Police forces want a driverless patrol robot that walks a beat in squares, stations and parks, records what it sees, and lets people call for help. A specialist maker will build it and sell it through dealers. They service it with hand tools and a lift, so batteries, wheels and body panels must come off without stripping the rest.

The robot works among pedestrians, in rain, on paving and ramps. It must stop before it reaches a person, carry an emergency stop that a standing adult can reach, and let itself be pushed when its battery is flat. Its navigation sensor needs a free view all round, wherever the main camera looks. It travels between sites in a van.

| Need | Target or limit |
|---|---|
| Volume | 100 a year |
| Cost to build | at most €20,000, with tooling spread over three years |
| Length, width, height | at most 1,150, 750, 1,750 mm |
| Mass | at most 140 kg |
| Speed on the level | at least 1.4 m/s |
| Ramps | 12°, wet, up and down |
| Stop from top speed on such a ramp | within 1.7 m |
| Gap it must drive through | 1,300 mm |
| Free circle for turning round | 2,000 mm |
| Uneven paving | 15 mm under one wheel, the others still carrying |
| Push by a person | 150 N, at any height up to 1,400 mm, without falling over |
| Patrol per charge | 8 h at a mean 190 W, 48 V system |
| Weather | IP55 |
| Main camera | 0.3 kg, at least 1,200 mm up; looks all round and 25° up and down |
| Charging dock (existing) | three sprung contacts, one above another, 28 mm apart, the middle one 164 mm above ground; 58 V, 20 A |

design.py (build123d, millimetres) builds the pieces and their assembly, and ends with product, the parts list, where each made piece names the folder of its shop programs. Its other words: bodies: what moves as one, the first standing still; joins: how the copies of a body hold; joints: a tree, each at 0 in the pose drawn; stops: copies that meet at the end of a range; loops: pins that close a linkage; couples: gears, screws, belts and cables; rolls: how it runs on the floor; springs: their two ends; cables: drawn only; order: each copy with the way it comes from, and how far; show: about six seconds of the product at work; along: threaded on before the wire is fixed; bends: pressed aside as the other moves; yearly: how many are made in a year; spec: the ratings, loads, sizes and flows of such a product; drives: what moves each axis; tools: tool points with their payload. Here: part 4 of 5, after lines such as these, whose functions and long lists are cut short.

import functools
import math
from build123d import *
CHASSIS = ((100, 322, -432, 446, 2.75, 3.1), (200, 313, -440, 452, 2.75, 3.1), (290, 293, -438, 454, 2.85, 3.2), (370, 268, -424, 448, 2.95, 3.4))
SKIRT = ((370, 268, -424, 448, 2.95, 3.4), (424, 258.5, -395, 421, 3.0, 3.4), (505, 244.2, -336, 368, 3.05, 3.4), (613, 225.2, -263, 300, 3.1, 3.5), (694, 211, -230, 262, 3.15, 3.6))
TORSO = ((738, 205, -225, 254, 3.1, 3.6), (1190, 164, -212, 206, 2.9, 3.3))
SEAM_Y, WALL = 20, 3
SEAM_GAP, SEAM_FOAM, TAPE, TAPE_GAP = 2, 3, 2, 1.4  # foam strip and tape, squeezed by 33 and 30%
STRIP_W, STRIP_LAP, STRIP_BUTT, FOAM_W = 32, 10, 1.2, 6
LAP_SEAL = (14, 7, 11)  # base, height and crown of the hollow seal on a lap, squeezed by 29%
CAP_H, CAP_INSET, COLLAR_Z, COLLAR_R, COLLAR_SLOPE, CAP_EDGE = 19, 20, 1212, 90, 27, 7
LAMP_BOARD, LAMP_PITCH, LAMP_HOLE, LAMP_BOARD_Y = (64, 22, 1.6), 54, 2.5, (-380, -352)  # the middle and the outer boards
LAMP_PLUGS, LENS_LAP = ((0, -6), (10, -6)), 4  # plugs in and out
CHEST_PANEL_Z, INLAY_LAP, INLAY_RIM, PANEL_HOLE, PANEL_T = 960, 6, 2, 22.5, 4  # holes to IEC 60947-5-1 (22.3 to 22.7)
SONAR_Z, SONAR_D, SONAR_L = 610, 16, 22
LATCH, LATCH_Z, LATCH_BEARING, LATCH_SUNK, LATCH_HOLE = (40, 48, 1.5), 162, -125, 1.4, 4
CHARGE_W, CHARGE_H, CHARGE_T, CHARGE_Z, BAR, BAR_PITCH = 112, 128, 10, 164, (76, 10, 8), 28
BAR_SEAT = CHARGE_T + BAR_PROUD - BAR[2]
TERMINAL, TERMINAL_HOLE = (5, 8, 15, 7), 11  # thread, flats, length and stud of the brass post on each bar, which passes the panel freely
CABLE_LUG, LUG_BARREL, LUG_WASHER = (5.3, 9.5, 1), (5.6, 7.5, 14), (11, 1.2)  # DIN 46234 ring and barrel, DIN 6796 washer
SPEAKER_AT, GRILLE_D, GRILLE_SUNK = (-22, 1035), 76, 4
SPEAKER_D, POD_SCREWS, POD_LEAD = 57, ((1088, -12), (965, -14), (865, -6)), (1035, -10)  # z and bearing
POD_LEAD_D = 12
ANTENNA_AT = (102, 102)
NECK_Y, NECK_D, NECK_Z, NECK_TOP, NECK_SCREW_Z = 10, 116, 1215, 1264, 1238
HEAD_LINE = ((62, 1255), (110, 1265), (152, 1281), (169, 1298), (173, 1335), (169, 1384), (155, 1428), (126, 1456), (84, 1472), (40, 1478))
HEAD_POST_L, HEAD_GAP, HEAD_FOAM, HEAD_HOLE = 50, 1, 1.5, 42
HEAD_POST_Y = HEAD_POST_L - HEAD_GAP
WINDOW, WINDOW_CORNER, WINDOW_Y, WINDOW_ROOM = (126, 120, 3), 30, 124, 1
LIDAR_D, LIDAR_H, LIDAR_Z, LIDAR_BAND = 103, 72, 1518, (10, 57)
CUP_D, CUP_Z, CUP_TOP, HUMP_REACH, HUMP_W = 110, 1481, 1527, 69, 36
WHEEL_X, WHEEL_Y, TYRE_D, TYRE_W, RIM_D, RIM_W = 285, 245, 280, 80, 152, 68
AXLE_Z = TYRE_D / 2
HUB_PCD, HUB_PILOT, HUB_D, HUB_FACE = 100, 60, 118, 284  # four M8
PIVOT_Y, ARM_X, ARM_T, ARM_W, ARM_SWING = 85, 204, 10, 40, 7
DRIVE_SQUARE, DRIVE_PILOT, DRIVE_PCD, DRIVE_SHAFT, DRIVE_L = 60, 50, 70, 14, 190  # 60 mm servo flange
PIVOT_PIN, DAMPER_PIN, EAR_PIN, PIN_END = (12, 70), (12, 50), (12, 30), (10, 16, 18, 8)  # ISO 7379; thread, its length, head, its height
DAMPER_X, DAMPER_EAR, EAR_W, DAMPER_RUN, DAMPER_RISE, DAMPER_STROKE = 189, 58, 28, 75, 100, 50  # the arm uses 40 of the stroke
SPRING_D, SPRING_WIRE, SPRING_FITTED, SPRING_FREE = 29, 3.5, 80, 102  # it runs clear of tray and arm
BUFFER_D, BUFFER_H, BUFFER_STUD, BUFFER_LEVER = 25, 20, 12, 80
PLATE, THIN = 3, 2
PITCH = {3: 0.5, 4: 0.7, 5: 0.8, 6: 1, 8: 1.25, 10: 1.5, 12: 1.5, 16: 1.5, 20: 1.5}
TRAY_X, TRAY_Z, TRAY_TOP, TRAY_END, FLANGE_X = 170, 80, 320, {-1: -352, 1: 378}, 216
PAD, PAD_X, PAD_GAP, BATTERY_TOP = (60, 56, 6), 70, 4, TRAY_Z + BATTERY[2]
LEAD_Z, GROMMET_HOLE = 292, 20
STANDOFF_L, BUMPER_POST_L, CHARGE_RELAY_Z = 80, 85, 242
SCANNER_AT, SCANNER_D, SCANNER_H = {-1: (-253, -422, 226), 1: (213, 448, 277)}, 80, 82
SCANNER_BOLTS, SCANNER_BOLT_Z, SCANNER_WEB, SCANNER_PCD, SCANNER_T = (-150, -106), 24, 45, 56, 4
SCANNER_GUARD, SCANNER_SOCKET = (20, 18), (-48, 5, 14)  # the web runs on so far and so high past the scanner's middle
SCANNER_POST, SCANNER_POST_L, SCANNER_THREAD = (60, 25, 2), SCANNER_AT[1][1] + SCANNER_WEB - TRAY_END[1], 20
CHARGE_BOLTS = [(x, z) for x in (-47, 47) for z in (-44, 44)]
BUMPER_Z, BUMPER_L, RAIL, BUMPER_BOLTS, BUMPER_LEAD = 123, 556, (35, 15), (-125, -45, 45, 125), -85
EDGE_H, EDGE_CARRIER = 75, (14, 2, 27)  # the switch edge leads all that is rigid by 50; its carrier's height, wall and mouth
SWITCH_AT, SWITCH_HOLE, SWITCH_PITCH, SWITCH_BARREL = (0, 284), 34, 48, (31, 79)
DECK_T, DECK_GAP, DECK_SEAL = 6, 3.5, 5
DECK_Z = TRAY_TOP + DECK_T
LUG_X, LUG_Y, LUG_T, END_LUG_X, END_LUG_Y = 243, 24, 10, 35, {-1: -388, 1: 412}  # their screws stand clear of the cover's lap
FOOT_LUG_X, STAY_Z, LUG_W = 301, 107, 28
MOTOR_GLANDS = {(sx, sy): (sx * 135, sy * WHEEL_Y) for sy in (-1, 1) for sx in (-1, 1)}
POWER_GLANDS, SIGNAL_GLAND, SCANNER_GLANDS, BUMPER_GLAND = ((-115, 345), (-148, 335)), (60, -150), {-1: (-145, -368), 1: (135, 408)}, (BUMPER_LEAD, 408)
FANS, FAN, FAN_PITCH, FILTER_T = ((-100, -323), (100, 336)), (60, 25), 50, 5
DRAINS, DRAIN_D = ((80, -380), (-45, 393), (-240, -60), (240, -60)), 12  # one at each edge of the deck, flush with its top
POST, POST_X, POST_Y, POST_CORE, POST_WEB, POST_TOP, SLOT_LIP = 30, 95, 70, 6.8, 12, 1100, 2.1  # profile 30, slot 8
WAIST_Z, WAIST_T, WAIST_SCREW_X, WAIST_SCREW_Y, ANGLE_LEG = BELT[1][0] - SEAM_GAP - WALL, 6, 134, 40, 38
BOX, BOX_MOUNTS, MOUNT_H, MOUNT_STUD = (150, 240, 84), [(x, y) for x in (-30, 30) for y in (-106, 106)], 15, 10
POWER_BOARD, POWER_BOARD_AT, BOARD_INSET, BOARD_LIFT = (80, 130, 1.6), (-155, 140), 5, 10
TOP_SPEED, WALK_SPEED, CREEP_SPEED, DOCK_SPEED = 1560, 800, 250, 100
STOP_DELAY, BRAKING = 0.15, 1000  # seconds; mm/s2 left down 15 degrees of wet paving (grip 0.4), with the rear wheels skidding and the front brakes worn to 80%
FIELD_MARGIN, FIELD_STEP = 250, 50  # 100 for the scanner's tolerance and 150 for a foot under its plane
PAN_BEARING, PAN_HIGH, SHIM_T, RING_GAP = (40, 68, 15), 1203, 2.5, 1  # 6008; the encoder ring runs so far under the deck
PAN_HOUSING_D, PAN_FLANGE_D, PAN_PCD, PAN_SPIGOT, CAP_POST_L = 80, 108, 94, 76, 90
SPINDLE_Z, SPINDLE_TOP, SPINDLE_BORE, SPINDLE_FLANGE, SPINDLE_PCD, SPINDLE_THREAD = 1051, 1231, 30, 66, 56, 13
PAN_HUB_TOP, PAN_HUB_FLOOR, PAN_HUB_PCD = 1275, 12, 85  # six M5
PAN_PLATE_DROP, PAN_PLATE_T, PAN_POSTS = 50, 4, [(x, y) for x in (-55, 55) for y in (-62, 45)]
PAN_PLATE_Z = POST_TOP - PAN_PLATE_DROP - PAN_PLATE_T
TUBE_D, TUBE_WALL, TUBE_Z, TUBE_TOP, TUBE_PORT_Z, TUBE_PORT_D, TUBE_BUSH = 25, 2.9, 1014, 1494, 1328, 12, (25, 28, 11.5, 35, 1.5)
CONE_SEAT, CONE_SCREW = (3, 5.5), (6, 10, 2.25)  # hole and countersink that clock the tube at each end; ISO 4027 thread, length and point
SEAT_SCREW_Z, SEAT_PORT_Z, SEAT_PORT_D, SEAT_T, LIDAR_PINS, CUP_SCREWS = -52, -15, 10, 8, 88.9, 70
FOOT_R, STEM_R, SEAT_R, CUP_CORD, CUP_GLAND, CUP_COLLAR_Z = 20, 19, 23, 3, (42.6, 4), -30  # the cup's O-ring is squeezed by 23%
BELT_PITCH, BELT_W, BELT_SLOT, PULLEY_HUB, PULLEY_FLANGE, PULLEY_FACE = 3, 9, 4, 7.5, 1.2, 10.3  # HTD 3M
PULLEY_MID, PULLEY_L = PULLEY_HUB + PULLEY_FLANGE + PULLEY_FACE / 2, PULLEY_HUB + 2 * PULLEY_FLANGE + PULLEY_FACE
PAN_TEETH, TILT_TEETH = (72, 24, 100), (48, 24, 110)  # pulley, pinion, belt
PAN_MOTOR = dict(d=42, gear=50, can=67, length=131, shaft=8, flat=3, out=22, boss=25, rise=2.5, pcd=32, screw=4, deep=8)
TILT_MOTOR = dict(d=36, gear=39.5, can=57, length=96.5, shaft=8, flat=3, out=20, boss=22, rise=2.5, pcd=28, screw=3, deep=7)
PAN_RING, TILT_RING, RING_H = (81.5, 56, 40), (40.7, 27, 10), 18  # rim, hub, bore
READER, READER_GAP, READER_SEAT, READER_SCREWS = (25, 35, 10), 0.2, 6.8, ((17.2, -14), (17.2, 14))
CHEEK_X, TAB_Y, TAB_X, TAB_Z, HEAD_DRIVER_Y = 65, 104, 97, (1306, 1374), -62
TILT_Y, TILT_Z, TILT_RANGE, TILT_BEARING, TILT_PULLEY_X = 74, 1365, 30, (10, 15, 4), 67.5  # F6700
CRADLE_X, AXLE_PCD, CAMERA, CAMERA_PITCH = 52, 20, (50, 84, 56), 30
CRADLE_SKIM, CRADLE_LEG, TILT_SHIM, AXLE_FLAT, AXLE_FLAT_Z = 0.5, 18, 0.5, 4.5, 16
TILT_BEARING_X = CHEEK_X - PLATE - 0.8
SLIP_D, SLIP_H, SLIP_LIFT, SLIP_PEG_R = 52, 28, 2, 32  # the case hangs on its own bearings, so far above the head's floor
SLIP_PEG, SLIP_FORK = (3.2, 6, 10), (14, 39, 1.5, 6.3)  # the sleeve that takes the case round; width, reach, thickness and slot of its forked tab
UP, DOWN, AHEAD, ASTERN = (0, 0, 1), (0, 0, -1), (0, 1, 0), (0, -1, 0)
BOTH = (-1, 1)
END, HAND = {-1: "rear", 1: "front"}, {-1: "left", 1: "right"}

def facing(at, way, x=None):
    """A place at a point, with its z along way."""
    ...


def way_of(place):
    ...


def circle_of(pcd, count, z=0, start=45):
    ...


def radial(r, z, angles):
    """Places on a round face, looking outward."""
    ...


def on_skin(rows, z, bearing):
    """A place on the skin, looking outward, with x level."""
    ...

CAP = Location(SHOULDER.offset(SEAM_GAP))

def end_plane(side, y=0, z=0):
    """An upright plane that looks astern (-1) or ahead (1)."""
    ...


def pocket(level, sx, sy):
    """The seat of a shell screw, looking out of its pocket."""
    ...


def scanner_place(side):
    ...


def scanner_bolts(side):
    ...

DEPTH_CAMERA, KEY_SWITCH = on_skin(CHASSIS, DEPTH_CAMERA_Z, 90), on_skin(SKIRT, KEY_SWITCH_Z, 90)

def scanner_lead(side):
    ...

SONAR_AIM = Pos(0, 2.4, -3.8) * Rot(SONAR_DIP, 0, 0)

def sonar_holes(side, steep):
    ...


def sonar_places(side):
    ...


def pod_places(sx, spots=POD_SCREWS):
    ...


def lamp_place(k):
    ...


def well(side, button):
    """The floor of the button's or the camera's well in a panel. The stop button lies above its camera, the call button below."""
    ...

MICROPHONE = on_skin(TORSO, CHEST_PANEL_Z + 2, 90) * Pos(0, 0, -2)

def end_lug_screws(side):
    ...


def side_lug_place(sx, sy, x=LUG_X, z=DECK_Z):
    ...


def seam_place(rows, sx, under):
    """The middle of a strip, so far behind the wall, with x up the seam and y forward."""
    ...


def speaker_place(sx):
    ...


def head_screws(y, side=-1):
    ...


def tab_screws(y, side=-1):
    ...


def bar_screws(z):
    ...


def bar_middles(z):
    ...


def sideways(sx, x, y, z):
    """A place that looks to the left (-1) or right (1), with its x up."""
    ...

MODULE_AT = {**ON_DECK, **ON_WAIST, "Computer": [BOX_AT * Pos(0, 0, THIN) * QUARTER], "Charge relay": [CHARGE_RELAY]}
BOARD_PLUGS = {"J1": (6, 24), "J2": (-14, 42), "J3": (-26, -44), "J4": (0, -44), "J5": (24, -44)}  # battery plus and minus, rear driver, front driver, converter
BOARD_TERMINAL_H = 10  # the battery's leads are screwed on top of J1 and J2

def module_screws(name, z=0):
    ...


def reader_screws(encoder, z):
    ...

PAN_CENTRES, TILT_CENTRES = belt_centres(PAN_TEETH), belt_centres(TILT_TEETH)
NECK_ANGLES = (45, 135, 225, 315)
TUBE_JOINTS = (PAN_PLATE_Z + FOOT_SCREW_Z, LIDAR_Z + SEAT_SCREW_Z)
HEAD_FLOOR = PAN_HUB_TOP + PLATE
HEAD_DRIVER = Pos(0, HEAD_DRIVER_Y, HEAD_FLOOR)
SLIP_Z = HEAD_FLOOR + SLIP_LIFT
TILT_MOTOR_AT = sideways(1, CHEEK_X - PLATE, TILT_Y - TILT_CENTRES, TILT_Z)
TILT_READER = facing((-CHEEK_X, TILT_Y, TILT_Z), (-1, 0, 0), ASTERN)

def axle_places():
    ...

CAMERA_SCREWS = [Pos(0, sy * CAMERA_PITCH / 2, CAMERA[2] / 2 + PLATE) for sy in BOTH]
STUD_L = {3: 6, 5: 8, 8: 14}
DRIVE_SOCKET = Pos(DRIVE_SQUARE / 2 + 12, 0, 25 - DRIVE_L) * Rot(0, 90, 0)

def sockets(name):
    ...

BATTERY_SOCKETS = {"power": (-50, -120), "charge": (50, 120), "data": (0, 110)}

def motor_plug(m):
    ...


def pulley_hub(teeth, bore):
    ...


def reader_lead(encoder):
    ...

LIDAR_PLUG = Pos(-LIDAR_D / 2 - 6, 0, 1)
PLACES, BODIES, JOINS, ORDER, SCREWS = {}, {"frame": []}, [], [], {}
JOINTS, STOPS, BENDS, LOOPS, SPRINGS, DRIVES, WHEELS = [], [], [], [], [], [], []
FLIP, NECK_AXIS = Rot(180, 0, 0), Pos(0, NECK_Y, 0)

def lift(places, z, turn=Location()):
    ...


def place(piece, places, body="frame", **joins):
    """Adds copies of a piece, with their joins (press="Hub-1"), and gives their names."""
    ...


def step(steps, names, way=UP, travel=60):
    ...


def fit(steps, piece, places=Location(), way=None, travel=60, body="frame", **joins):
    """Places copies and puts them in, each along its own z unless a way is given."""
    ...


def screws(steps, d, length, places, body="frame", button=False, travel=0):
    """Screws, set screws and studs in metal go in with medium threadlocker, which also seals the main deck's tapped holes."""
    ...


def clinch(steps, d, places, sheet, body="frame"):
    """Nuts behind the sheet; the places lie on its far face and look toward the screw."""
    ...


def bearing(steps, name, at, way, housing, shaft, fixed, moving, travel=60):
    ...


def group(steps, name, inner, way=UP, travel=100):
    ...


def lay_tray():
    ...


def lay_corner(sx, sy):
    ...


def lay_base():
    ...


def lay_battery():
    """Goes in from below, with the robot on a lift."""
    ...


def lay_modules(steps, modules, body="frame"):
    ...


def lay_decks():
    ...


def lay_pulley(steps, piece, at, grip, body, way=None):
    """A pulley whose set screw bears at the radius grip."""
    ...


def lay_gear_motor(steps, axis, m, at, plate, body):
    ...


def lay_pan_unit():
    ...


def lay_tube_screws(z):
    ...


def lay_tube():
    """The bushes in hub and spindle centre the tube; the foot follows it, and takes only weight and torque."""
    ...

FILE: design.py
def lay_chassis_cover(side):
    """While their glue sets, the lugs are screwed to a master frame that the cover is clamped to."""
    steps, end, way = [], END[side].title(), (0, side, 0)
    cover = fit(steps, f"{end} chassis cover")
    fit(steps, f"{end} cover lug", way=(0, -side, 0), glue=cover)
    lugs, feet = [side_lug_place(sx, side) for sx in BOTH], [side_lug_place(sx, side, FOOT_LUG_X, STAY_Z) for sx in BOTH]
    for sx, lug, foot in zip(BOTH, lugs, feet):
        fit(steps, "Side lug", lug, (-sx, 0, 0), glue=cover)
        fit(steps, "Insert M4", foot * FLIP, travel=10, press=fit(steps, "Foot lug", foot, (-sx, 0, 0), glue=cover))
    fit(steps, f"{end} rim seal", travel=10, glue=cover)
    if side < 0:
        fit(steps, "Latch plate", on_skin(CHASSIS, LATCH_Z, LATCH_BEARING) * Pos(0, 0, -LATCH_SUNK), glue=cover)
    else:
        fit(steps, "Cover seam seal", [Pos(0, SEAM_Y + (SEAM_GAP - SEAM_FOAM) / 2, 0) * Rot(0, 0, a) for a in (0, 180)], ASTERN, 10, glue=cover)
        fit(steps, "Depth camera", DEPTH_CAMERA)
        fit(steps, "Camera nut", lift([DEPTH_CAMERA], -WALL, FLIP))
    group(ORDER, f"{END[side]} cover", steps, way, 450)
    screws(ORDER, 5, 16, end_lug_screws(side) + lift(lugs, LUG_T), button=True)
    screws(ORDER, 4, 10, lift(feet, -PLATE, FLIP), button=True)
    at, steps, face = scanner_place(side), [], TRAY_END[side] + side * (BUMPER_POST_L + RAIL[1] if side > 0 else STANDOFF_L)
    fit(steps, "Scanner bracket", at)
    step(steps, place("Scanner", at) + place("Scanner top", at * Pos(0, 0, SCANNER_H - 4)))
    screws(steps, 4, 10, lift([at * p for p in circle_of(SCANNER_PCD, 2, 0, 0)], -SCANNER_T, FLIP), button=True)
    group(ORDER, f"{END[side]} scanner", steps, way)
    screws(ORDER, 8, 20, [facing((x, TRAY_END[side] + side * (SCANNER_POST_L + SCANNER_T), z), way) for x, z in scanner_bolts(side)], button=True)
    at, steps = Location(end_plane(side, face, BUMPER_Z if side > 0 else CHARGE_Z)), []
    if side > 0:
        fit(ORDER, "Bumper rail", at * Pos(0, 0, -RAIL[1] / 2))
        carrier = fit(ORDER, "Edge carrier", at)
        screws(ORDER, 8, 30, [at * Pos(x, 0, EDGE_CARRIER[1]) for x in BUMPER_BOLTS], button=True)
        fit(ORDER, "Contact strip", at, snap=carrier)  # it unclips to bare the screws
    else:
        fit(steps, "Charge panel", at)
        bars = [at * p for p in bar_middles(BAR_SEAT)]
        backs = lift(bars, 0, FLIP)
        fit(steps, "Charge bar", bars)
        fit(steps, "Bar screw", [at * p * FLIP for p in bar_screws(0)], travel=14)  # they only keep a bar in its recess: 0.3 N m, 8 MPa under the washer
        fit(steps, "Terminal post", backs, travel=20)  # bar, post and lug are clamped face to face with 2 N m, in contact grease and without threadlocker
        fit(steps, "Cable lug", lift(backs, TERMINAL[2]), travel=10)
        fit(steps, "Terminal screw", lift(backs, TERMINAL[2] + CABLE_LUG[2]), travel=12)
        group(ORDER, "charging block", steps, way)
        screws(ORDER, 5, 12, [at * Pos(x, z, CHARGE_T - 4) for x, z in CHARGE_BOLTS], button=True)


def lay_panel(steps, side, shell):
    inner, name = [], "Call" if side > 0 else "Stop"
    panel = fit(inner, f"{name} panel", glue=shell)
    fit(inner, f"{name} button", well(side, True))
    fit(inner, "Contact block", lift([well(side, True)], -PANEL_T, FLIP))
    fit(inner, "Dome camera", well(side, False))
    fit(inner, "Camera nut", lift([well(side, False)], -PANEL_T, FLIP))
    if side > 0:
        fit(inner, "Microphone", MICROPHONE * FLIP, glue=panel)
    group(steps, f"{name.lower()} panel", inner, (0, side, 0), 100)


def lay_pod(steps, sx):
    inner = []
    pod = fit(inner, f"{HAND[sx].title()} pod")
    fit(inner, "Speaker", speaker_place(sx) * FLIP, glue=pod)
    fit(inner, "Insert M4", lift(pod_places(sx), 0.1, FLIP), travel=10, press=pod)  # knurled and melted in
    group(steps, f"{HAND[sx]} pod", inner, (sx, 0, 0))
    screws(steps, 4, 10, lift(pod_places(sx), -WALL, FLIP), button=True)


def lay_shell(name, rows, side, levels):
    steps, inward = [], (0, -side, 0)
    shell = fit(steps, f"{END[side].title()} {name}")
    for sx in BOTH:
        for level in levels:
            fit(steps, f"{END[side].title()} {HAND[sx]} {level} boss", way=(-sx, 0, 0), glue=shell)
        if side > 0:
            tape = fit(steps, f"{name.title()} seam tape", seam_place(rows, sx, TAPE / 2), (-sx, 0, 0), glue=shell)
            fit(steps, f"{name.title()} seam strip", seam_place(rows, sx, TAPE + THIN / 2), (-sx, 0, 0), glue=tape)
        elif rows is TORSO:
            fit(steps, "Pod grommet", pod_places(sx, [POD_LEAD]), travel=10, snap=shell)
            lay_pod(steps, sx)
    if rows is TORSO:
        lay_panel(steps, side, shell)
    else:
        fit(steps, "Sonar", sonar_holes(side, False), travel=30, glue=shell)  # sensors, speakers, lenses and panels are bedded in sealant, which is cut to change one
        for hole in sonar_holes(side, True):
            fit(steps, "Sonar", hole * SONAR_AIM, travel=35, glue=fit(steps, "Sonar holder", hole, travel=20, glue=shell))
        if side > 0:
            fit(steps, "Key switch", KEY_SWITCH)
            fit(steps, "Contact block", lift([KEY_SWITCH], -WALL, FLIP))
    for k, hand in ((-1, "Left"), (0, "Middle"), (1, "Right")) if rows is SKIRT and side < 0 else ():
        fit(steps, f"{hand} tail lens", way=inward, glue=shell)
        fit(steps, "Lamp board", lamp_place(k) * Pos(0, 0, -LAMP_BOARD[2]), tuple(-way_of(lamp_place(k))))
        fit(steps, "Lamp screw", lift([lamp_place(k) * p for p in circle_of(LAMP_PITCH, 2, 0, 0)], -LAMP_BOARD[2], FLIP), travel=12)
    group(ORDER, f"{END[side]} {name}", steps, (0, side, 0), 450)
    fit(ORDER, "Shell screw", [pocket(level, sx, side) for level in levels for sx in BOTH], travel=130)


def lay_neck():
    steps, antenna = [], CAP * Pos(*ANTENNA_AT, CAP_H)
    fit(ORDER, "Collar seal", Pos(0, NECK_Y, COLLAR_Z - WALL), travel=30, glue="Pan housing-1")
    liner = fit(steps, "Shoulder liner")
    fit(steps, "Shoulder seal", glue=liner)
    fit(steps, "Shoulder cap", CAP, glue=liner)  # solvent cement, all round
    fit(steps, "Antenna", antenna)
    fit(steps, "Antenna nut", lift([antenna], -WALL, FLIP))
    group(ORDER, "cap", steps)
    screws(ORDER, 5, 10, [NECK_AXIS * p for p in circle_of(PAN_PCD, 4, COLLAR_Z, 0)], button=True)
    hub = fit(ORDER, "Pan hub", Pos(0, NECK_Y, SPINDLE_TOP), body="head")
    screws(ORDER, 4, 20, [NECK_AXIS * p for p in circle_of(SPINDLE_PCD, 4, SPINDLE_TOP + PAN_HUB_FLOOR, 0)], "head")
    fit(ORDER, "Tube bush", Pos(0, NECK_Y, SPINDLE_TOP + PAN_HUB_FLOOR), body="head", press=hub)
    neck = fit(ORDER, "Neck", Pos(0, NECK_Y, NECK_Z), travel=70, body="head")
    fit(ORDER, "Chin seal", Pos(0, NECK_Y, HEAD_LINE[0][1] + 0.5), travel=25, body="head", glue=neck)
    screws(ORDER, 4, 10, [NECK_AXIS * p for p in radial(NECK_D / 2, NECK_SCREW_Z, NECK_ANGLES)], "head", True)


def lay_head():
    steps, tilt, slip = [], Pos(0, NECK_Y + TILT_Y, TILT_Z), Pos(0, NECK_Y, SLIP_Z)
    on_axis = lambda sx, x: tilt * sideways(sx, x, 0, 0)
    JOINTS.append({"name": "camera tilt", "type": "hinge", "on": "head", "moves": "camera", "at": tilt.position, "axis": [1, 0, 0], "range": [-TILT_RANGE, TILT_RANGE]})
    frame = fit(steps, "Head frame", NECK_AXIS, body="head")
    peg = NECK_AXIS * Pos(0, -SLIP_PEG_R, HEAD_FLOOR)
    clinch(steps, 3, lift([peg], -PLATE), frame, "head")
    clinch(steps, 4, [NECK_AXIS * HEAD_DRIVER * p for p in module_screws("Servo driver", -PLATE)], frame, "head")
    fit(steps, "Slip ring peg", peg, travel=15, body="head")
    screws(steps, 3, 16, lift([peg], SLIP_PEG[2]), "head")
    for sx in BOTH:
        bearing(steps, "Tilt bearing", on_axis(sx, TILT_BEARING_X), (-sx, 0, 0), frame, None, "head", "camera", 10)
    fit(steps, "Tilt shim", on_axis(-1, TILT_BEARING_X) * FLIP, travel=10, body="camera")  # the left bearing locates the cradle between two shims; the right axle floats
    for sx in BOTH:
        fit(steps, "Tilt axle", on_axis(sx, CRADLE_X), (-sx, 0, 0), 30, "camera")
    fit(steps, "Cradle", tilt, AHEAD, body="camera")
    screws(steps, 3, 8, [tilt * a * p * FLIP for a in axle_places() for p in circle_of(AXLE_PCD, 2, CRADLE_SKIM - PLATE, 0)], "camera")
    encoder = on_axis(-1, TILT_BEARING_X + TILT_BEARING[2] + TILT_SHIM)
    fit(steps, "Tilt shim", lift([encoder], -TILT_SHIM), travel=30, body="camera")
    step(steps, place("Tilt encoder ring", encoder, "camera") + place("Tilt encoder reader", NECK_AXIS * TILT_READER, "head"), (-1, 0, 0))
    fit(steps, "Set screw M4x6", [encoder * p for p in radial(AXLE_FLAT + 6, 14, [0])], travel=10, body="camera")
    screws(steps, 3, 10, [NECK_AXIS * TILT_READER * p for p in reader_screws(TILT_RING, READER_SEAT)], "head")
    lay_pulley(steps, "Tilt pulley", on_axis(1, TILT_PULLEY_X), AXLE_FLAT, "camera")
    lay_modules(steps, {"Servo driver": [NECK_AXIS * HEAD_DRIVER]}, "head")
    group(ORDER, "head frame", steps, travel=240)
    screws(ORDER, 5, 12, [NECK_AXIS * p for p in circle_of(PAN_HUB_PCD, 6, HEAD_FLOOR, 0)], "head")
    step(ORDER, place("Slip ring case", slip, "head") + place("Slip ring core", slip), UP, 230)  # only the core is fixed; the fork floats on the peg
    fit(ORDER, "Set screw M4x12", [slip * p for p in radial(TUBE_D / 2 + 12, SLIP_H + 3.6, [90])], travel=15)
    fit(ORDER, "Zoom camera", tilt, AHEAD, 100, "camera")
    screws(ORDER, 3, 8, [tilt * p for p in CAMERA_SCREWS], "camera")
    motor = lay_gear_motor(ORDER, "Tilt", TILT_MOTOR, NECK_AXIS * TILT_MOTOR_AT, PLATE, "head")
    lay_pulley(ORDER, "Pinion", Pos(0, -TILT_CENTRES, 0) * on_axis(1, TILT_PULLEY_X), TILT_MOTOR["flat"], "tilt motor")
    ORDER.append({"put": place("Tilt belt", tilt * facing((TILT_PULLEY_X + PULLEY_MID, 0, 0), (1, 0, 0), ASTERN), "head"), "in_place": "wound"})  # endless: goes on with the pinion
    DRIVES.append({"joint": "camera tilt", "by": motor, "rated": 1, "peak": 1.3, "speed": 45})  # 57 N of belt pull, on a shaft that bears 60


def lay_head_shells():
    steps = []
    face = fit(steps, "Front head shell", NECK_AXIS, body="head")
    fit(steps, "Insert M3", [NECK_AXIS * p for p in head_screws(HEAD_POST_Y)], travel=10, body="head", press=face)  # the inserts are knurled and melted in
    fit(steps, "Head post", [NECK_AXIS * p for p in head_screws(HEAD_POST_Y)], travel=10, body="head")
    fit(steps, "Insert M4", [NECK_AXIS * p for p in tab_screws(TAB_Y)], travel=10, body="head", press=face)
    fit(steps, "Window", Location(end_plane(1, NECK_Y + WINDOW_Y, TILT_Z)), body="head", glue=face)
    fit(steps, "Head seal", [NECK_AXIS * Pos(0, -HEAD_FOAM / 2, 0) * Rot(0, 0, a) for a in (0, 180)], ASTERN, 10, "head", glue=face)
    group(ORDER, "face", steps, AHEAD, 200)
    screws(ORDER, 4, 10, [NECK_AXIS * p for p in tab_screws(TAB_Y - PLATE)], "head")
    fit(ORDER, "Rear head shell", NECK_AXIS * Pos(0, -HEAD_GAP, 0), ASTERN, 200, "head")
    screws(ORDER, 3, 8, [NECK_AXIS * p for p in head_screws(-WALL - HEAD_GAP)], "head", travel=110)


def lay_lidar():
    steps, at = [], Pos(0, NECK_Y, LIDAR_Z)
    seat = fit(steps, "Lidar seat", at)
    fit(steps, "Cable seal", [at * p for p in radial(SEAT_R - 6, SEAT_PORT_Z, [180])], travel=10, press=seat)
    for pin, p in zip(("Lidar pin", "Diamond pin"), circle_of(LIDAR_PINS, 2, -SEAT_T, 90)):
        fit(steps, pin, at * p, press=seat)
    step(steps, place("Lidar", at) + place("Lidar window", at))
    fit(steps, "Lidar screw", lift([at], -6, FLIP))
    fit(steps, "Cup seal", at * Pos(0, 0, CUP_COLLAR_Z - CUP_GLAND[1] + CUP_CORD / 2), DOWN, 35)
    fit(steps, "Felt ring", Pos(0, NECK_Y, CUP_Z) * FLIP, travel=25, glue=fit(steps, "Lidar cup", at, DOWN, 70))
    screws(steps, 3, 10, [at * p * FLIP for p in circle_of(CUP_SCREWS, 2, -SEAT_T - 4)], button=True)
    group(ORDER, "lidar", steps)
    lay_tube_screws(TUBE_JOINTS[1])


CORNERS = [(sx, sy) for sy in BOTH for sx in BOTH]
lay_tray()
for corner_of in CORNERS:
    lay_corner(*corner_of)
lay_base()
lay_decks()
lay_pan_unit()
lay_shell("torso", TORSO, 1, ["waist", "shoulder"])  # in service it is sprung wide to pass the cap
lay_neck()
lay_tube()
lay_head()
lay_lidar()
lay_head_shells()
lay_shell("torso", TORSO, -1, ["waist", "shoulder"])
for half_of in (1, -1):
    lay_chassis_cover(half_of)
for half_of in (1, -1):
    lay_shell("skirt", SKIRT, half_of, ["skirt"])
for (hand_of, end_of), (wheel_of, _) in zip(CORNERS, WHEELS):
    hub_face = sideways(hand_of, HUB_FACE, end_of * WHEEL_Y, AXLE_Z)
    step(ORDER, place("Rim", hub_face, wheel_of) + place("Tyre", hub_face * Pos(0, 0, WHEEL_X - HUB_FACE), wheel_of), way_of(hub_face), 100)
    screws(ORDER, 8, 16, [hub_face * p for p in circle_of(HUB_PCD, 4, 6)], wheel_of)
lay_battery()


# ================================================================ Cables
CABLES = []


def cable(d, *corners, start="frame"):
    """A cable by way of corners, each rounded to four diameters where there is room."""
    points = [Vector(p) for p in corners]
    legs = [b - a for a, b in zip(points, points[1:])]
    wants = [0, *(4 * d * math.tan(math.radians(a.get_angle(b)) / 2) for a, b in zip(legs, legs[1:])), 0]
    shares = [min(1, (leg.length - 0.5) / (a + b)) for leg, a, b in zip(legs, wants, wants[1:])]
    through = [[start, points[0], legs[0].normalized()]]
    for k in range(1, len(legs)):
        back, come, go = wants[k] * min(shares[k - 1:k + 1]), legs[k - 1].normalized(), legs[k].normalized()
        through += [[start, points[k] - come * back, come], [start, points[k] + go * back, go]]
    CABLES.append({"d": d, "finish": "black rubber", "through": through + [[start, points[-1], legs[-1].normalized()]]})


def port(name, k, copy=0):
    return (MODULE_AT[name][copy] * sockets(name)[k]).position


def over(point, z):
    return (*tuple(point)[:2], z)


def loop_over(d, a, b, z, *by, **bodies):
    cable(d, a, over(a, z), *[over(p, z) for p in by], over(b, z), b, **bodies)


def into(at, depth, lead=30):
    """The last two corners of a cable that reaches the back of a fitting."""
    return [(at * Pos(0, 0, -depth - run)).position for run in (lead, 0)]


def down_mast(socket, z):
    """From a socket on the waist deck through its cable way, down to z."""
    y = NECK_Y + math.copysign(12, socket.Y)
    return socket, over(socket, WAIST_Z + 85), (socket.X, y, WAIST_Z + 85), (socket.X, y, z)


def beside(point, x=0, y=0, z=0):
    return Vector(point) + Vector(x, y, z)


def wire_power():
    battery = {name: (*p, BATTERY_TOP + 10) for name, p in BATTERY_SOCKETS.items()}
    plug = {name: (POWER_BOARD_AT[0] + x, POWER_BOARD_AT[1] + y, DECK_Z + BOARD_LIFT + POWER_BOARD[2]) for name, (x, y) in BOARD_PLUGS.items()}
    panel, (plus, minus) = Location(end_plane(-1, TRAY_END[-1] - STANDOFF_L, CHARGE_Z)), POWER_GLANDS

    def from_battery(x):
        """The leads' loops let the pack down 220."""
        start = beside(battery["power"], x, x)
        return start, *[over(p, LEAD_Z) for p in (start, (x - 135, x - 70), (x - 135, 80 - x), (x, 140 - x))]

    cable(7, *from_battery(3.6), (3.6, TRAY_END[1] - PLATE - 45, LEAD_Z))
    cable(7, (-SWITCH_PITCH / 2 - 7, plus[1], SWITCH_AT[1]), (*plus, SWITCH_AT[1]), (*plus, 440), over(plug["J1"], 440), beside(plug["J1"], z=BOARD_TERMINAL_H))
    cable(7, *from_battery(-3.6), (-3.6, 270, LEAD_Z), (*minus, LEAD_Z - 8), (*minus, 425), over(plug["J2"], 425), beside(plug["J2"], z=BOARD_TERMINAL_H))
    for k, (name, y) in enumerate((("J3", -2.5), ("J4", 2.5))):  # each driver has a pole of both contactors, and a return of its own
        first, second = (functools.partial(port, "Contactor", copy=copy) for copy in (0, 1))
        driver = port("Motor driver", 1, k)
        loop_over(4.5, beside(plug[name], 3.6), beside(first(0), y=y), 425 + 6 * k)
        loop_over(4.5, beside(first(2), y=y), beside(second(2), y=-y), 420 + 6 * k)
        loop_over(4.5, beside(second(0), y=y), beside(driver, y=y), 418, *[(-205, -30), (-205, 195), (-80, 205)] * k)
        loop_over(4.5, beside(plug[name], -3.6), beside(driver, y=-y), 412 - 8 * k, *[(-212, 50), (-212, -120)] * (1 - k))
    loop_over(5, plug["J5"], port("Converter", 4), 395, (-120, 178))
    inlet, outlet = port("Charge relay", 1), port("Charge relay", 0)
    for k, post in zip((-1, 0, 1), bar_middles(BAR_SEAT - TERMINAL[2])):
        lug, end = (panel * post * Pos(LUG_BARREL[1] + 1, 0, -LUG_BARREL[0] / 2)).position, beside(inlet, 3.6 * k)
        cable(3.5, lug, beside(lug, 20), beside(lug, 20, 22), (4 * k, TRAY_END[-1] - 12, CHARGE_Z), (4 * k, end.Y + 20, CHARGE_Z), beside(end, y=20), end)
    for x in (-2, 2):
        end = beside(battery["charge"], x, x)
        cable(3.5, beside(outlet, x), beside(outlet, x, 25), *[over(p, LEAD_Z) for p in ((x, -230), (x, -130 - x), (135 + x, -80 - x), (135 + x, 70 + x), end)], end)
    cable(4, battery["data"], *[over(p, LEAD_Z - 10) for p in (battery["data"], (-100, 0), SIGNAL_GLAND)], (*SIGNAL_GLAND, 410), over(port("Motor driver", 3), 410), port("Motor driver", 3))
    loop_over(4, port("Computer", 0), port("Motor driver", 2), 460)
    loop_over(4, port("Computer", 3), port("Motor driver", 2, 1), 460)
    loop_over(5, port("Computer", 2), port("Converter", 0), 516, (135, 31))
    for (sx, sy), (x, y) in MOTOR_GLANDS.items():
        arm, socket = f"{END[sy]} {HAND[sx]} arm", port("Motor driver", 5 * (sx > 0), sy > 0)
        motor = (sideways(sx, ARM_X, y, AXLE_Z) * DRIVE_SOCKET).position
        cable(7, socket, over(socket, 410), (x, y, 410), (x, y, TRAY_TOP - 4))
        CABLES[-1]["through"] += [[arm, Vector((x + motor.X) / 2, y, 245), Vector(-sx, 0, 0)], [arm, motor, Vector(DOWN)]]


def to_scanner(side, off):
    """From above its gland to a scanner's plug, which takes two leads side by side."""
    (x, z), (hole_x, hole_y), socket = scanner_lead(side), SCANNER_GLANDS[side], (scanner_place(side) * Pos(SCANNER_SOCKET)).position
    y = hole_y + side * off
    jog = [(hole_x, y, z + 66), (x, y, z + 32)] * (x != hole_x)
    return (hole_x, y, 378), *jog, (x, y, z + off), (x, socket.Y, z + off), beside(socket, z=off)


def wire_stop_circuit():
    relay, release = functools.partial(port, "Safety relay"), functools.partial(port, "Brake release unit")
    cable(4, relay(0), over(relay(0), 420), (-60, -260, 440), *to_scanner(-1, 2.1))
    loop_over(5, relay(1), port("Motor driver", 4), 425)
    for k in (0, 1):
        loop_over(4, relay(2 + k), port("Contactor", 1, 1 - k), 430 + 5 * k, (110, -150), (-125, -150))
    cable(4, *into(well(-1, True), PANEL_T + 44, 22)[::-1], (50, -115, 950), (86, NECK_Y, 860), (86, NECK_Y, 600), over(relay(4), 520), relay(4))
    loop_over(4, relay(5), port("Converter", 2), 415, (180, -20), (180, 90))
    loop_over(4, relay(6), port("Motor driver", 3, 1), 412, (125, 20), (125, 170))
    loop_over(5, relay(7), port("Motor driver", 4, 1), 419, (131, 25), (131, 185))
    loop_over(4, relay(8), release(2), 426, (137, 30), (137, 250))
    cable(4, relay(9), over(relay(9), 424), (186, 40, 424), (186, 230, 424), *to_scanner(1, 2.1))
    gland = beside(BUMPER_GLAND, 2.1)
    cable(4, relay(10), over(relay(10), 430), (175, 45, 430), (175, 230, 430), over(gland, 380), over(gland, BUMPER_Z), (gland.X, TRAY_END[1] + BUMPER_POST_L + RAIL[1] + 12, BUMPER_Z))
    coils = port("Head contactor", 3)
    cable(4, coils, over(coils, 800), (93, NECK_Y, 800), (93, NECK_Y, 600), over(relay(11), 530), relay(11))
    loop_over(4, port("Converter", 5), release(1), 440)
    cable(4, release(0), over(release(0), 420), (-60, 240, 470), *into(KEY_SWITCH, WALL + 44, 50))


def wire_body():
    router, control = functools.partial(port, "Router"), functools.partial(port, "Body controller")
    for side, socket in ((-1, router(0)), (1, router(10))):
        cable(4, *down_mast(socket, 570), (socket.X, NECK_Y + side * 150, 520), *to_scanner(side, -2.1))
    gland = beside(BUMPER_GLAND, -2.1)
    cable(4, *down_mast(router(9), 570), (router(9).X, NECK_Y + 150, 520), over(gland, 385), over(gland, 250), *into(DEPTH_CAMERA, 16))
    cable(4, *down_mast(router(3), 560), over(port("Computer", 1), 480), port("Computer", 1))
    for socket, k in ((router(7), 1), (control(12), 3)):
        cable(5, *down_mast(socket, 530 + 10 * k), (140, 20, 520 + 10 * k), over(port("Converter", k), 520 + 10 * k), port("Converter", k))
    loop_over(4, router(1), control(1), 835)
    loop_over(4, control(5), port("Head contactor", 2), 807)
    loop_over(4, port("Head contactor", 0), port("Servo driver", 0), 800)
    loop_over(3, control(6), port("Inertial unit", 0), 800)
    for socket, (x, y) in zip((control(2), control(10)), FANS):
        side = math.copysign(1, y)
        cable(3, *down_mast(socket, 540), (socket.X, NECK_Y + side * 170, 490), (x, y - side * 80, DECK_Z + 15), (x, y - side * FAN[0] / 2, DECK_Z + 15))
    lamps = [lamp_place(k) * Pos(LAMP_PLUGS[0]) for k in (-1, 0, 1)]
    junction = functools.partial(port, "Skirt junction")  # beside the seam: a hand reaches its plugs when a skirt is drawn 100 off, which the leads' slack allows
    cable(5, *down_mast(control(9), 600), over(junction(2), 520), junction(2))
    cable(3, junction(0), over(junction(0), 400), (200, -170, 400), (0, -200, 500), (-90, -200, 470), *into(lamps[0], LAMP_BOARD[2], 25))
    for k, b in zip((-1, 0), lamps[1:]):
        cable(3, *into(lamp_place(k) * Pos(LAMP_PLUGS[1]), LAMP_BOARD[2], 20)[::-1], *into(b, LAMP_BOARD[2], 20))
    for side, socket in ((-1, junction(1)), (1, junction(3))):
        sonars = sonar_places(side)
        cable(3, socket, over(socket, 420), (130, socket.Y, 520), (130, NECK_Y, 600), *into(sonars[0], SONAR_L))
        for a, b in zip(sonars, sonars[1:]):
            cable(3, *into(a, SONAR_L, 20)[::-1], *into(b, SONAR_L, 20))
    for sx, socket in ((-1, control(0)), (1, control(13))):
        through = pod_places(sx, [POD_LEAD])[0]
        cable(3, socket, over(socket, 870), (sx * 55, 30, 950), (sx * 90, SPEAKER_AT[0], SPEAKER_AT[1] - 10), *into(through, -5), (speaker_place(sx) * Pos(0, 0, -20)).position)
    cable(4, router(2), over(router(2), 900), *into(well(-1, False), 16, 40))
    cable(4, router(6), over(router(6), 850), (35, 60, 900), *into(well(1, False), 16, 40))
    cable(3, control(7), over(control(7), 840), *into(well(1, True), PANEL_T + 44))
    cable(3, control(8), over(control(8), 840), (25, 150, 930), *into(MICROPHONE, 5, 40))
    cable(3, router(8), over(router(8), 860), (55, -25, 900), (130, 30, 950), (130, 105, 1085), *into(CAP * Pos(*ANTENNA_AT, CAP_H), 12, 22))

def wire_head():
    router, slip_top = functools.partial(port, "Router"), SLIP_Z + SLIP_H + 7
    pan_motor = (Pos(0, NECK_Y - PAN_CENTRES, PAN_PLATE_Z) * motor_plug(PAN_MOTOR)).position
    pan_reader = (Pos(0, NECK_Y, POST_TOP) * FLIP * reader_lead(PAN_RING)).position
    cable(4, port("Servo driver", 1), over(port("Servo driver", 1), 850), over(pan_motor, 900), pan_motor)
    cable(4, port("Servo driver", 2), over(port("Servo driver", 2), 870), (90, NECK_Y, 1000), (90, NECK_Y, pan_reader.Z), pan_reader)
    plug = (Pos(0, NECK_Y, LIDAR_Z) * LIDAR_PLUG).position
    cable(4, router(5), over(router(5), 845), (0, NECK_Y + 7, 940), (0, NECK_Y + 7, 1380), (0, NECK_Y, 1440), (0, NECK_Y, LIDAR_Z + SEAT_PORT_Z), over(plug, LIDAR_Z + SEAT_PORT_Z), plug)
    for socket, y in ((router(4), NECK_Y - 2.1), (port("Head contactor", 1), NECK_Y + 2.1)):
        cable(4, socket, over(socket, 845), (-5, y, 940), (-5, y, TUBE_PORT_Z + 1), (23, y, TUBE_PORT_Z + 1), (23, y, slip_top))
    driver, out = [(NECK_AXIS * HEAD_DRIVER * s).position for s in sockets("Servo driver")], HEAD_FLOOR + 18
    motor = (NECK_AXIS * TILT_MOTOR_AT * motor_plug(TILT_MOTOR)).position
    reader = (NECK_AXIS * TILT_READER * reader_lead(TILT_RING)).position
    cable(3, (SLIP_D / 2, NECK_Y, out), (48, NECK_Y, out), (48, NECK_Y - 25, 1330), over(driver[2], 1330), driver[2], start="head")
    cable(3, driver[1], over(driver[1], 1330), (-53, motor.Y, 1330), (-53, motor.Y, motor.Z), motor, start="head")
    cable(3, driver[0], over(driver[0], 1330), (-50, -88, 1345), (-82, -80, 1355), (reader.X - 6, -20, TILT_Z), (reader.X, 10, TILT_Z), reader, start="head")
    cable(3, (-SLIP_D / 2, NECK_Y, out), (-46, NECK_Y, out), (-46, NECK_Y, out + 20), start="head")
    CABLES[-1]["through"].append(["camera", Vector(-CAMERA[0] / 2, NECK_Y + TILT_Y - 12, TILT_Z), Vector(1, 0, 0)])


wire_power()
wire_stop_circuit()
wire_body()
wire_head()


# ================================================================ Pieces
def unit(name, material, finish, grams, *threads):
    return {"bought": name, "material": material, "finish": finish, "grams": grams, **({"threads": sum(threads, [])} if threads else {})}


def thread(d, length, places=(Location(),), pitch=None, male=False):
    return [{"male": male, "d": d, "pitch": pitch or PITCH[d], "from": p.position, "to": (p * Pos(0, 0, -length)).position} for p in places]


def standoff(d, flats, length, grams, metal="zinc steel", stud=0):
    stud = stud or STUD_L[d]
    return unit(f"hexagon standoff M{d} x {length}, male and female, stud {stud}, {flats} across flats", metal, metal, grams, thread(d, stud, male=True), thread(d, 2 * d, [Pos(0, 0, length)]))


def shoulder_screw(size, grams):
    return unit(f"shoulder screw {size[0]} x {size[1]}, M{PIN_END[0]}, ISO 7379, 12.9", "alloy steel 12.9", "blackened steel", grams, thread(*PIN_END[:2], male=True))


def foam(width, thick, grams, finish="black rubber"):
    return unit(f"self-adhesive closed-cell EPDM foam strip {width} x {thick}, cut to length", "foam", finish, grams)


def lap_seal(grams):
    return unit(f"self-adhesive hollow EPDM sponge D-profile {LAP_SEAL[0]} x {LAP_SEAL[1]}, 50 N/m, cut to length", "foam", "black rubber", grams)


def timing_belt(teeth, grams):
    return {**unit(f"timing belt round-tooth 3 mm, 9 wide, endless, {teeth * BELT_PITCH} long, {teeth} teeth", "rubber", "black rubber", grams), "flexible": True}


def field(speed):
    """How far a protective field reaches from its scanner's axis: the worst stop, the margin, and the lead of the contact strip."""
    lead = TRAY_END[1] + BUMPER_POST_L + RAIL[1] + EDGE_H - SCANNER_AT[1][1]
    return FIELD_STEP * math.ceil((speed * STOP_DELAY + speed ** 2 / (2 * BRAKING) + FIELD_MARGIN + lead) / FIELD_STEP)


def grommet(panel, grams, hole=GROMMET_HOLE, bore=15):
    return {**unit(f"push-in rubber grommet {hole} x {bore}, {panel} mm panel", "rubber", "black rubber", grams), "flexible": True}


def pulley(teeth, bore, grams):
    hub = pulley_hub(teeth, bore)
    return unit(f"timing pulley HTD 3M, {teeth} teeth, 9 mm belt, bore {bore}", "aluminium 6061", "aluminium", grams, thread(4, hub - bore / 2, radial(hub, PULLEY_HUB / 2, [0])))


STEEL, STRONG, STAINLESS, SHEET, PROFILE, BAR_STOCK = "mild steel S235", "structural steel S355", "stainless steel 304", "aluminium 5052-H32", "aluminium 6063-T6", "aluminium 6061-T6"
DARK, NAVY, WHITE, LIME, SILVER, BLACK = "#2c3242 paint", "#161d33 paint", "#eceeee paint", "#9ad12e paint", "#b9bcc4 paint", "black paint"
RED, NYLON, ZINC, BRIGHT = "#b5203c plastic", "dark grey plastic", "zinc steel", "aluminium"
MADE = {
    "Tray": (STEEL, BLACK),
    "Cross beam": (STEEL, BLACK),
    "Sill": (STEEL, BLACK),
    "Damper lug": (STEEL, BLACK),
    "Pin boss": (STRONG, BLACK),
    "Cover stay": (STEEL, BLACK),
    "Rear end cover": (STRONG, BLACK),
    "Front end cover": (STRONG, BLACK),
    "Battery carrier": (STEEL, ZINC),
    "Battery strap": (STEEL, ZINC),
    "Battery pad": ("foam", "black rubber"),
    "Main deck": (SHEET, BRIGHT),
    "Waist deck": (SHEET, BRIGHT),
    "Top deck": (SHEET, BRIGHT),
    "Mast post": (PROFILE, BRIGHT),
    "Waist angle": (SHEET, BRIGHT),
    "Skirt bracket": (STEEL, ZINC),
    "Waist bracket": (STEEL, ZINC),
    "Left shoulder bracket": (STEEL, ZINC),
    "Right shoulder bracket": (STEEL, ZINC),
    "Electronics box": (SHEET, BRIGHT),
    "Box lid": (SHEET, BRIGHT),
    "Distribution board": ("FR4", "green plastic"),
    "Lamp board": ("FR4", "green plastic"),
    "Scanner bracket": (STRONG, DARK),
    "Scanner post": (BAR_STOCK, DARK),
    "Bumper rail": (PROFILE, DARK),
    "Swing arm": (STRONG, BLACK),
    "Arm boss": (STEEL, BLACK),
    "Bearing housing": (BAR_STOCK, "dark grey anodised aluminium"),
    "Wheel shaft": ("steel C45", "blackened steel"),
    "Inner spacer": (STEEL, "blackened steel"),
    "Outer spacer": (STEEL, "blackened steel"),
    "Wheel hub": ("steel C45", ZINC),
    "Pan housing": (BAR_STOCK, "black anodised aluminium"),
    "Pan spacer": (BAR_STOCK, BRIGHT),
    "Pan spindle": (BAR_STOCK, BRIGHT),
    "Pan hub": (BAR_STOCK, BRIGHT),
    "Neck": (BAR_STOCK, WHITE),
    "Pan plate": (STEEL, ZINC),
    "Tube foot": (BAR_STOCK, BRIGHT),
    "Lidar tube": (STAINLESS, "stainless steel"),
    "Lidar seat": (BAR_STOCK, BRIGHT),
    "Lidar cup": ("PA12", WHITE),
    "Head frame": (SHEET, BRIGHT),
    "Cradle": (SHEET, BRIGHT),
    "Tilt axle": ("stainless steel 303", "stainless steel"),
    "Rear chassis cover": ("ABS", DARK),
    "Rear skirt": ("ABS", WHITE),
    "Rear torso": ("ABS", LIME),
    "Rear head shell": ("ABS", WHITE),
    "Rear cover lug": ("PA12", NYLON),
    "Rear left skirt boss": ("PA12", WHITE),
    "Rear right skirt boss": ("PA12", WHITE),
    "Rear left waist boss": ("PA12", LIME),
    "Rear right waist boss": ("PA12", LIME),
    "Rear left shoulder boss": ("PA12", LIME),
    "Rear right shoulder boss": ("PA12", LIME),
    "Front chassis cover": ("ABS", DARK),
    "Front skirt": ("ABS", WHITE),
    "Front torso": ("ABS", LIME),
    "Front head shell": ("ABS", WHITE),
    "Front cover lug": ("PA12", NYLON),
    "Front left skirt boss": ("PA12", WHITE),
    "Front right skirt boss": ("PA12", WHITE),
    "Front left waist boss": ("PA12", LIME),
    "Front right waist boss": ("PA12", LIME),
    "Front left shoulder boss": ("PA12", LIME),
    "Front right shoulder boss": ("PA12", LIME),
    "Waist band": ("ABS", DARK),
    "Waist liner": ("ABS", "black plastic"),
    "Shoulder cap": ("ABS", DARK),
    "Side lug": ("PA12", NYLON),
    "Foot lug": ("PA12", NYLON),
    "Sonar holder": ("PA12", WHITE),
    "Skirt seam strip": ("ABS", "white plastic"),
    "Torso seam strip": ("ABS", "white plastic"),
    "Left pod": ("PA12", SILVER),
    "Right pod": ("PA12", SILVER),
    "Stop panel": ("PA12", NAVY),
    "Call panel": ("PA12", NAVY),
    "Charge panel": ("PA12", DARK),
    "Charge bar": ("brass C360", "nickel"),
    "Latch plate": (STAINLESS, "stainless steel"),
    "Left tail lens": ("resin", RED),
    "Middle tail lens": ("resin", RED),
    "Right tail lens": ("resin", RED),
    "Shoulder liner": ("ABS", "black plastic"),
}
GRADES = dict.fromkeys(("Rear end cover", "Front end cover", "Scanner bracket"), "cold-forming steel S355MC, EN 10149-2")

WHEEL = "wheel 280 x 80, pneumatic tyre on a six-inch rim, four bolts on 100"
WHEEL_DRIVE = "brushless servo motor 48 V 350 W with 28:1 planetary gearbox, 1 N m spring brake and 1024-line encoder, IP65"
DAMPER = f"coil-over damper 125 mm, stroke {DAMPER_STROKE}, bushed eyes 12, spring 10 N/mm, free length {SPRING_FREE}"
BEARING_6008, BEARING_F6700 = "ball bearing 6008-2RS, 40 x 68 x 15", "flanged ball bearing F6700-2RS, 10 x 15 x 4"
PAN_DRIVE, TILT_DRIVE = "planetary gear motor 42 mm, 24 V, 110 rpm, 2.7 N m, encoder", "planetary gear motor 36 mm, 24 V, 110 rpm, 1.5 N m"
PAN_ENCODER, TILT_ENCODER = (f"magnetic encoder ring and reader {size}, absolute 18 bit" for size in ("81, bore 40", "41, bore 10"))
SLIP_RING = "through-bore slip ring 25 x 52, 24 V 5 A, CAN and Ethernet, with anti-rotation fork"
FIELDS = ", ".join(str(field(speed)) for speed in (TOP_SPEED, WALK_SPEED, CREEP_SPEED, DOCK_SPEED))
LIDAR, SCANNER = "lidar, 16 channels, 103 x 72, PoE 8 W", f"planar laser scanner 270 degrees with two safe outputs, 3 m safe range, switched fields of {FIELDS} mm, PoE 4 W"
PANEL_THREAD = thread(22, 16, pitch=1.5, male=True)
BOUGHT = {
    **{name: {"bought": f"{standard} M{d}x{length}"} for name, (standard, d, length) in SCREWS.items()},
    "Clinch nut M3": {"bought": "CLINCH M3"},
    "Clinch nut M4": {"bought": "CLINCH M4"},
    "Clinch nut M5": {"bought": "CLINCH M5"},
    "Clinch nut M6": {"bought": "CLINCH M6"},
    "Set screw M4x6": {"bought": "ISO4026 M4x6"},
    "Set screw M4x12": {"bought": "ISO4026 M4x12"},
    "Set screw M5x8": {"bought": "ISO4026 M5x8"},
    "Cone screw": unit("set screw M6x10, cone point, ISO 4027", "stainless steel", "stainless steel", 1.5, thread(6, CONE_SCREW[1] - CONE_SCREW[2], male=True)),
    "Shell screw": unit("socket cap screw M4x30 with captive washer 9", "stainless steel", "blackened steel", 3.8, thread(4, 29.2, male=True)),
    "Bar screw": unit("socket cap screw M4x12 with captive washer 9", "stainless steel", "stainless steel", 2.3, thread(4, 11.2, male=True)),
    "Terminal screw": unit("socket cap screw M5x10 with captive conical washer 11", "stainless steel", "stainless steel", 3.6, thread(TERMINAL[0], 10 - LUG_WASHER[1], male=True)),
    "Terminal post": standoff(*TERMINAL[:3], 6.6, "brass", TERMINAL[3]),
    "Cable lug": unit("crimp ring terminal M5, 2.5-6 mm2, tinned", "copper", "tin", 1.4),
    "Insert M3": {"bought": "INSERT M3x6"},
    "Insert M4": {"bought": "INSERT M4x8"},
    "Lamp screw": {"bought": "TAPPING 2.2x6.5"},
    "Lock nut M4": {"bought": "ISO10511 M4"},
    "Lock nut M8": {"bought": "ISO7040 M8"},
    "Lock nut M6": {"bought": "ISO7040 M6"},
    "Lidar pin": {"bought": "ISO2338 4x12"},
    "Diamond pin": unit("ground dowel pin 4 m6 x 12 with a diamond head g6, 4 long", "steel", "steel", 1),
    "Rest pin": unit("slotted spring pin ISO 8752 4 x 24, heavy duty", "spring steel", "zinc steel", 1.4),
    "Hub washer": unit("heavy washer 17 x 40 x 6, DIN 7349", "steel", "zinc steel", 48),
    "Hub nut": unit("thin self-locking nut M16x1.5", "steel", "zinc steel", 22, thread(16, 10, [FLIP], 1.5)),
    "Wheel bearing inner ring": {"bought": "BEARING 6205"},
    "Wheel bearing outer ring": {"bought": "BEARING 6205"},
    "Pan bearing inner ring": unit(BEARING_6008, "bearing steel", "steel", 70),
    "Pan bearing outer ring": unit(BEARING_6008, "bearing steel", "steel", 120),
    "Tilt bearing inner ring": unit(BEARING_F6700, "bearing steel", "steel", 0.8),
    "Tilt bearing outer ring": unit(BEARING_F6700, "bearing steel", "steel", 1.5),
    "Circlip": {**unit("internal circlip 52 x 2, DIN 472", "spring steel", "blackened steel", 8), "flexible": True},
    "Shaft seal": unit("rotary shaft seal 35 x 52 x 7, type A, nbr", "rubber", "black rubber", 17.9),
    "Reducer seal": {"bought": "ORING 42x4"},
    "Cup seal": {"bought": "ORING 38x3"},
    "Tilt shim": unit("shim ring 10 x 12 x 0.5", "spring steel", "steel", 0.15),
    "Hub key": unit("parallel key 8 x 7 x 22, DIN 6885 A", "steel C45", "steel", 9),
    "Pivot bush": unit("flanged plain bush 12 x 14 x 15, flange 20, plastic", "acetal (POM)", "dark grey plastic", 1.1),
    "Tube bush": unit("flanged plain bush 25 x 28 x 11.5, flange 35, bore C11, plastic", "acetal (POM)", "dark grey plastic", 2.8),
    "Spindle bush": unit("plain bush 25 x 30 x 20, bore C11, plastic", "acetal (POM)", "dark grey plastic", 5.8),
    "Pivot pin": shoulder_screw(PIVOT_PIN, 85),
    "Damper pin": shoulder_screw(DAMPER_PIN, 67),
    "Ear pin": shoulder_screw(EAR_PIN, 49),
    "Slot nut": unit("hammer nut for profile 30, slot 8, M6, steel", "mild steel", "zinc steel", 3.2, thread(6, 5.8, [Pos(0, 0, 1.6)])),
    "Long standoff": standoff(5, 10, STANDOFF_L, 52),
    "Bumper post": standoff(8, 13, BUMPER_POST_L, 97),
    "Cap post": standoff(5, 8, CAP_POST_L, 38),
    "Plate post": standoff(5, 8, PAN_PLATE_DROP, 21),
    "Head post": standoff(3, 5.5, HEAD_POST_L, 11.1, "brass"),
    "Board standoff": standoff(3, 5.5, BOARD_LIFT, 2.2, "brass"),
    "Wall grommet": grommet(PLATE, 2.2),
    "Beam grommet": grommet(THIN, 2),
    "Pod grommet": grommet(WALL, 1.2, POD_LEAD_D, 3),
    "Cable seal": unit("slit rubber cable seal 4 x 11 x 6", "rubber", "black rubber", 0.6),
    "Gland M12": {"bought": "GLAND M12"},
    "Gland M16": {"bought": "GLAND M16"},
    "Gland M20": unit("cable gland M20 x 1.5 with a slit insert for two 4 mm leads with plugs, IP66", "nylon", "black plastic", 12, thread(20, 8, male=True)),
    "Drain plug": unit("enclosure drain plug M12 x 1.5 with non-return valve, IP66", "nylon", "black plastic", 3, thread(DRAIN_D, DECK_T, male=True)),
    "Deck seal": foam(8, DECK_SEAL, 15),
    "Rear rim seal": lap_seal(30),
    "Front rim seal": lap_seal(30),
    "Cover seam seal": foam(FOAM_W, SEAM_FOAM, 0.1),
    "Skirt seal": lap_seal(38),
    "Waist seal": lap_seal(37),
    "Shoulder seal": lap_seal(32),
    "Skirt seam tape": foam(STRIP_W, TAPE, 3.1),
    "Torso seam tape": foam(STRIP_W, TAPE, 3.7),
    "Collar seal": foam(WALL, TAPE, 0.2),
    "Chin seal": foam(WALL, TAPE, 0.3, "light grey rubber"),
    "Head seal": foam(WALL, HEAD_FOAM, 0.3, "light grey rubber"),
    "Felt ring": unit("greased felt ring 42 x 54 x 4", "felt", "grey felt", 1),
    "Bump stop": {**unit("rubber bump stop 25 x 20, 70 Shore A, one stud M6 x 12", "rubber", "black rubber", 20, thread(6, BUFFER_STUD, [FLIP], male=True)), "flexible": True},
    "Rubber mount": unit("rubber mount 15 x 15, a stud M4 x 10 at each end", "rubber on steel", "black rubber", 8, thread(4, MOUNT_STUD, [FLIP, Pos(0, 0, -MOUNT_H)], male=True)),
    "Tyre": unit(WHEEL, "rubber", "#1c1e24 rubber", 1500),
    "Rim": unit(WHEEL, "aluminium", "#33373f paint", 850),
    "Wheel drive": unit(WHEEL_DRIVE, "aluminium and steel", "black paint", 2800, thread(5, 10, circle_of(DRIVE_PCD, 4))),
    "Wheel drive shaft": unit(WHEEL_DRIVE, "steel", "steel", 65),
    "Damper body": unit(DAMPER, "aluminium and steel", "black paint", 130),
    "Damper rod": unit(DAMPER, "steel", "steel", 110),
    "Spring": unit(DAMPER, "spring steel", "black paint", 68),
    "Battery": unit("lithium iron phosphate battery 48 V 40 Ah with BMS protection, thermistor and 60 A fuse, IP67", "steel case", "#24508c paint", 18000),
    "Main switch": unit("key-operated battery isolator switch 60 V 100 A, cylinder lock, key withdrawn when on or off, IP67", "plastic", "black plastic", 230, thread(4, 9, circle_of(SWITCH_PITCH, 2, 0, 0))),
    "Fan": unit("fan 60 x 25, 24 V 2 W, with guard", "plastic", "black plastic", 60),
    "Fan filter": unit("filter 60 x 60 x 5, water-repellent mat in a frame, IP55", "plastic", "black plastic", 10),
    "Motor driver": unit("dual servo driver 48 V, 2 x 25 A peak, CAN, with safe torque off, inrush limiter, chopper and separately fed brake outputs", "aluminium case", "black anodised aluminium", 750),
    "Contactor": unit("dc contactor 60 V 100 A, two poles, coil 24 V", "plastic", "black plastic", 330),
    "Head contactor": unit("contactor module 24 V 6 A, two force-guided relays in series, coils 24 V, feedback contact, CAN looped through", "plastic", "yellow plastic", 90),
    "Safety relay": unit("configurable safety relay 24 V, four two-channel inputs, reset, speed and direction monitor, field selection, instant and delayed outputs, CAN", "plastic", "yellow plastic", 360),
    "Charge relay": unit("charge relay 60 V 30 A with pilot coil, blocking diode and 25 A fuse, IP67", "aluminium case", "black anodised aluminium", 260),
    "Brake release unit": unit("buffer supply 24 V 2 A, 40 Wh, with charger, protection and thermistor", "plastic", "grey plastic", 420),
    "Skirt junction": unit("junction box with four keyed sockets, 12 V 2 A", "plastic", "black plastic", 50),
    "Converter": unit("dc-dc converter 48 V to 24, 12 and 5 V, 300 W", "aluminium case", "aluminium", 450),
    "Computer": unit("fanless computer 24 V 60 W with video storage and CAN", "aluminium case", "black anodised aluminium", 1700),
    "Router": unit("5G and WLAN router with PoE switch, 24 V 12 W", "aluminium case", "grey paint", 480),
    "Body controller": unit("I/O controller 24 V with lamp driver, sonar bus and audio amplifier", "aluminium case", "grey paint", 380),
    "Servo driver": unit("dc servo driver 24 V 5 A with BiSS input", "plastic", "black plastic", 55),
    "Inertial unit": unit("inertial measurement unit 5 V, CAN", "aluminium case", "orange paint", 45),
    "Support washer": unit("support washer 40 x 48 x 2.5", "spring steel", "steel", 11),
    "Spindle nut": unit("self-locking slotted nut M40x1.5", "steel", "steel", 85, thread(40, 9, [FLIP], 1.5)),
    "Neck seal": unit("V-ring seal VA 65, nbr", "rubber", "black rubber", 6),
    "Pan motor": unit(PAN_DRIVE, "zinc steel", "grey zinc steel", 352),
    "Pan gearbox": unit(PAN_DRIVE, "steel and zinc", "steel", 350, thread(PAN_MOTOR["screw"], PAN_MOTOR["deep"], circle_of(PAN_MOTOR["pcd"], 4))),
    "Pan motor shaft": unit(PAN_DRIVE, "steel C45", "steel", 11.8),
    "Pan pulley": pulley(PAN_TEETH[0], PAN_BEARING[0], 110),
    "Pan belt": timing_belt(PAN_TEETH[2], 5.9),
    "Pan encoder ring": unit(PAN_ENCODER, "mild steel S235", "blackened steel", 384, thread(4, 8, radial(PAN_RING[1] / 2, 14, [0]))),
    "Pan encoder reader": unit(PAN_ENCODER, "zinc die casting", "zinc", 32),
    "Tilt motor": unit(TILT_DRIVE, "zinc steel", "grey zinc steel", 215),
    "Tilt gearbox": unit(TILT_DRIVE, "steel and zinc", "steel", 181.7, thread(TILT_MOTOR["screw"], TILT_MOTOR["deep"], circle_of(TILT_MOTOR["pcd"], 4))),
    "Tilt motor shaft": unit(TILT_DRIVE, "steel C45", "steel", 11),
    "Tilt pulley": pulley(TILT_TEETH[0], TILT_BEARING[0], 58),
    "Tilt belt": timing_belt(TILT_TEETH[2], 6.5),
    "Tilt encoder ring": unit(TILT_ENCODER, "mild steel S235", "blackened steel", 120, thread(4, 8, radial(TILT_RING[1] / 2, 14, [0]))),
    "Tilt encoder reader": unit(TILT_ENCODER, "zinc die casting", "zinc", 32),
    "Pinion": pulley(PAN_TEETH[1], PAN_MOTOR["shaft"], 14),
    "Slip ring case": unit(SLIP_RING, "aluminium", "black anodised aluminium", 90),
    "Slip ring core": unit(SLIP_RING, "aluminium", "aluminium", 60, thread(4, 13, radial(SLIP_D / 2, SLIP_H + 3.6, [90]))),
    "Slip ring peg": unit("round spacer 3.2 x 6 x 10", "brass", "nickel", 1.7),
    "Zoom camera": unit("zoom block camera 4 MP, 20 x, PoE 5 W", "aluminium", "black paint", 280, thread(3, 7, lift(CAMERA_SCREWS, -PLATE))),
    "Window": unit("coated toughened glass 126 x 120 x 3", "glass", "#10161f plastic", 108),
    "Lidar": unit(LIDAR, "aluminium", "#c4c8cc paint", 780, thread(6.35, 9, [FLIP], 1.27)),
    "Lidar window": unit(LIDAR, "PC", "#0f2740 plastic", 50),
    "Lidar screw": unit("button head screw 1/4-20 x 1/2", "stainless steel", "stainless steel", 4.5, thread(6.35, 12.7, pitch=1.27, male=True)),
    "Scanner": unit(SCANNER, "aluminium", "#1b1f29 paint", 380, thread(4, 9, lift(circle_of(SCANNER_PCD, 2, 0, 0), 0, FLIP))),
    "Scanner top": unit(SCANNER, "aluminium", "aluminium", 40),
    "Sonar": unit("ultrasonic sensor 16 mm, 12 V, bus", "plastic", "black plastic", 9),
    "Contact strip": {**unit(f"safety switch edge {RAIL[0]} x {EDGE_H}, {BUMPER_L} long, hollow, clip-in foot, 45 overtravel", "rubber EPDM", "black rubber", 480), "flexible": True},
    "Edge carrier": unit(f"aluminium C-rail {RAIL[0]} x {EDGE_CARRIER[0]} for a rubber edge, {BUMPER_L} long, drilled", "aluminium", "aluminium", 185),
    "Key switch": unit("key switch head 22 mm, three positions, IP65", "plastic", "black plastic", 45, thread(22, 15, pitch=1.5, male=True)),
    "Depth camera": unit("time-of-flight depth camera 110 x 90 degrees, PoE 4 W, M22, IP67", "aluminium", "#2b3550 plastic", 80, PANEL_THREAD),
    "Stop button": unit("emergency stop button 22 mm, 58 mm head, key release", "plastic", "#b3202c plastic", 45, PANEL_THREAD),
    "Call button": unit("call push button 22 mm, 50 mm head", "plastic", "#2a62c9 plastic", 35, PANEL_THREAD),
    "Contact block": unit("contact block 24 V 6 A, two poles, with M22 ring nut", "plastic", "black plastic", 35, thread(22, 13, [FLIP], 1.5)),
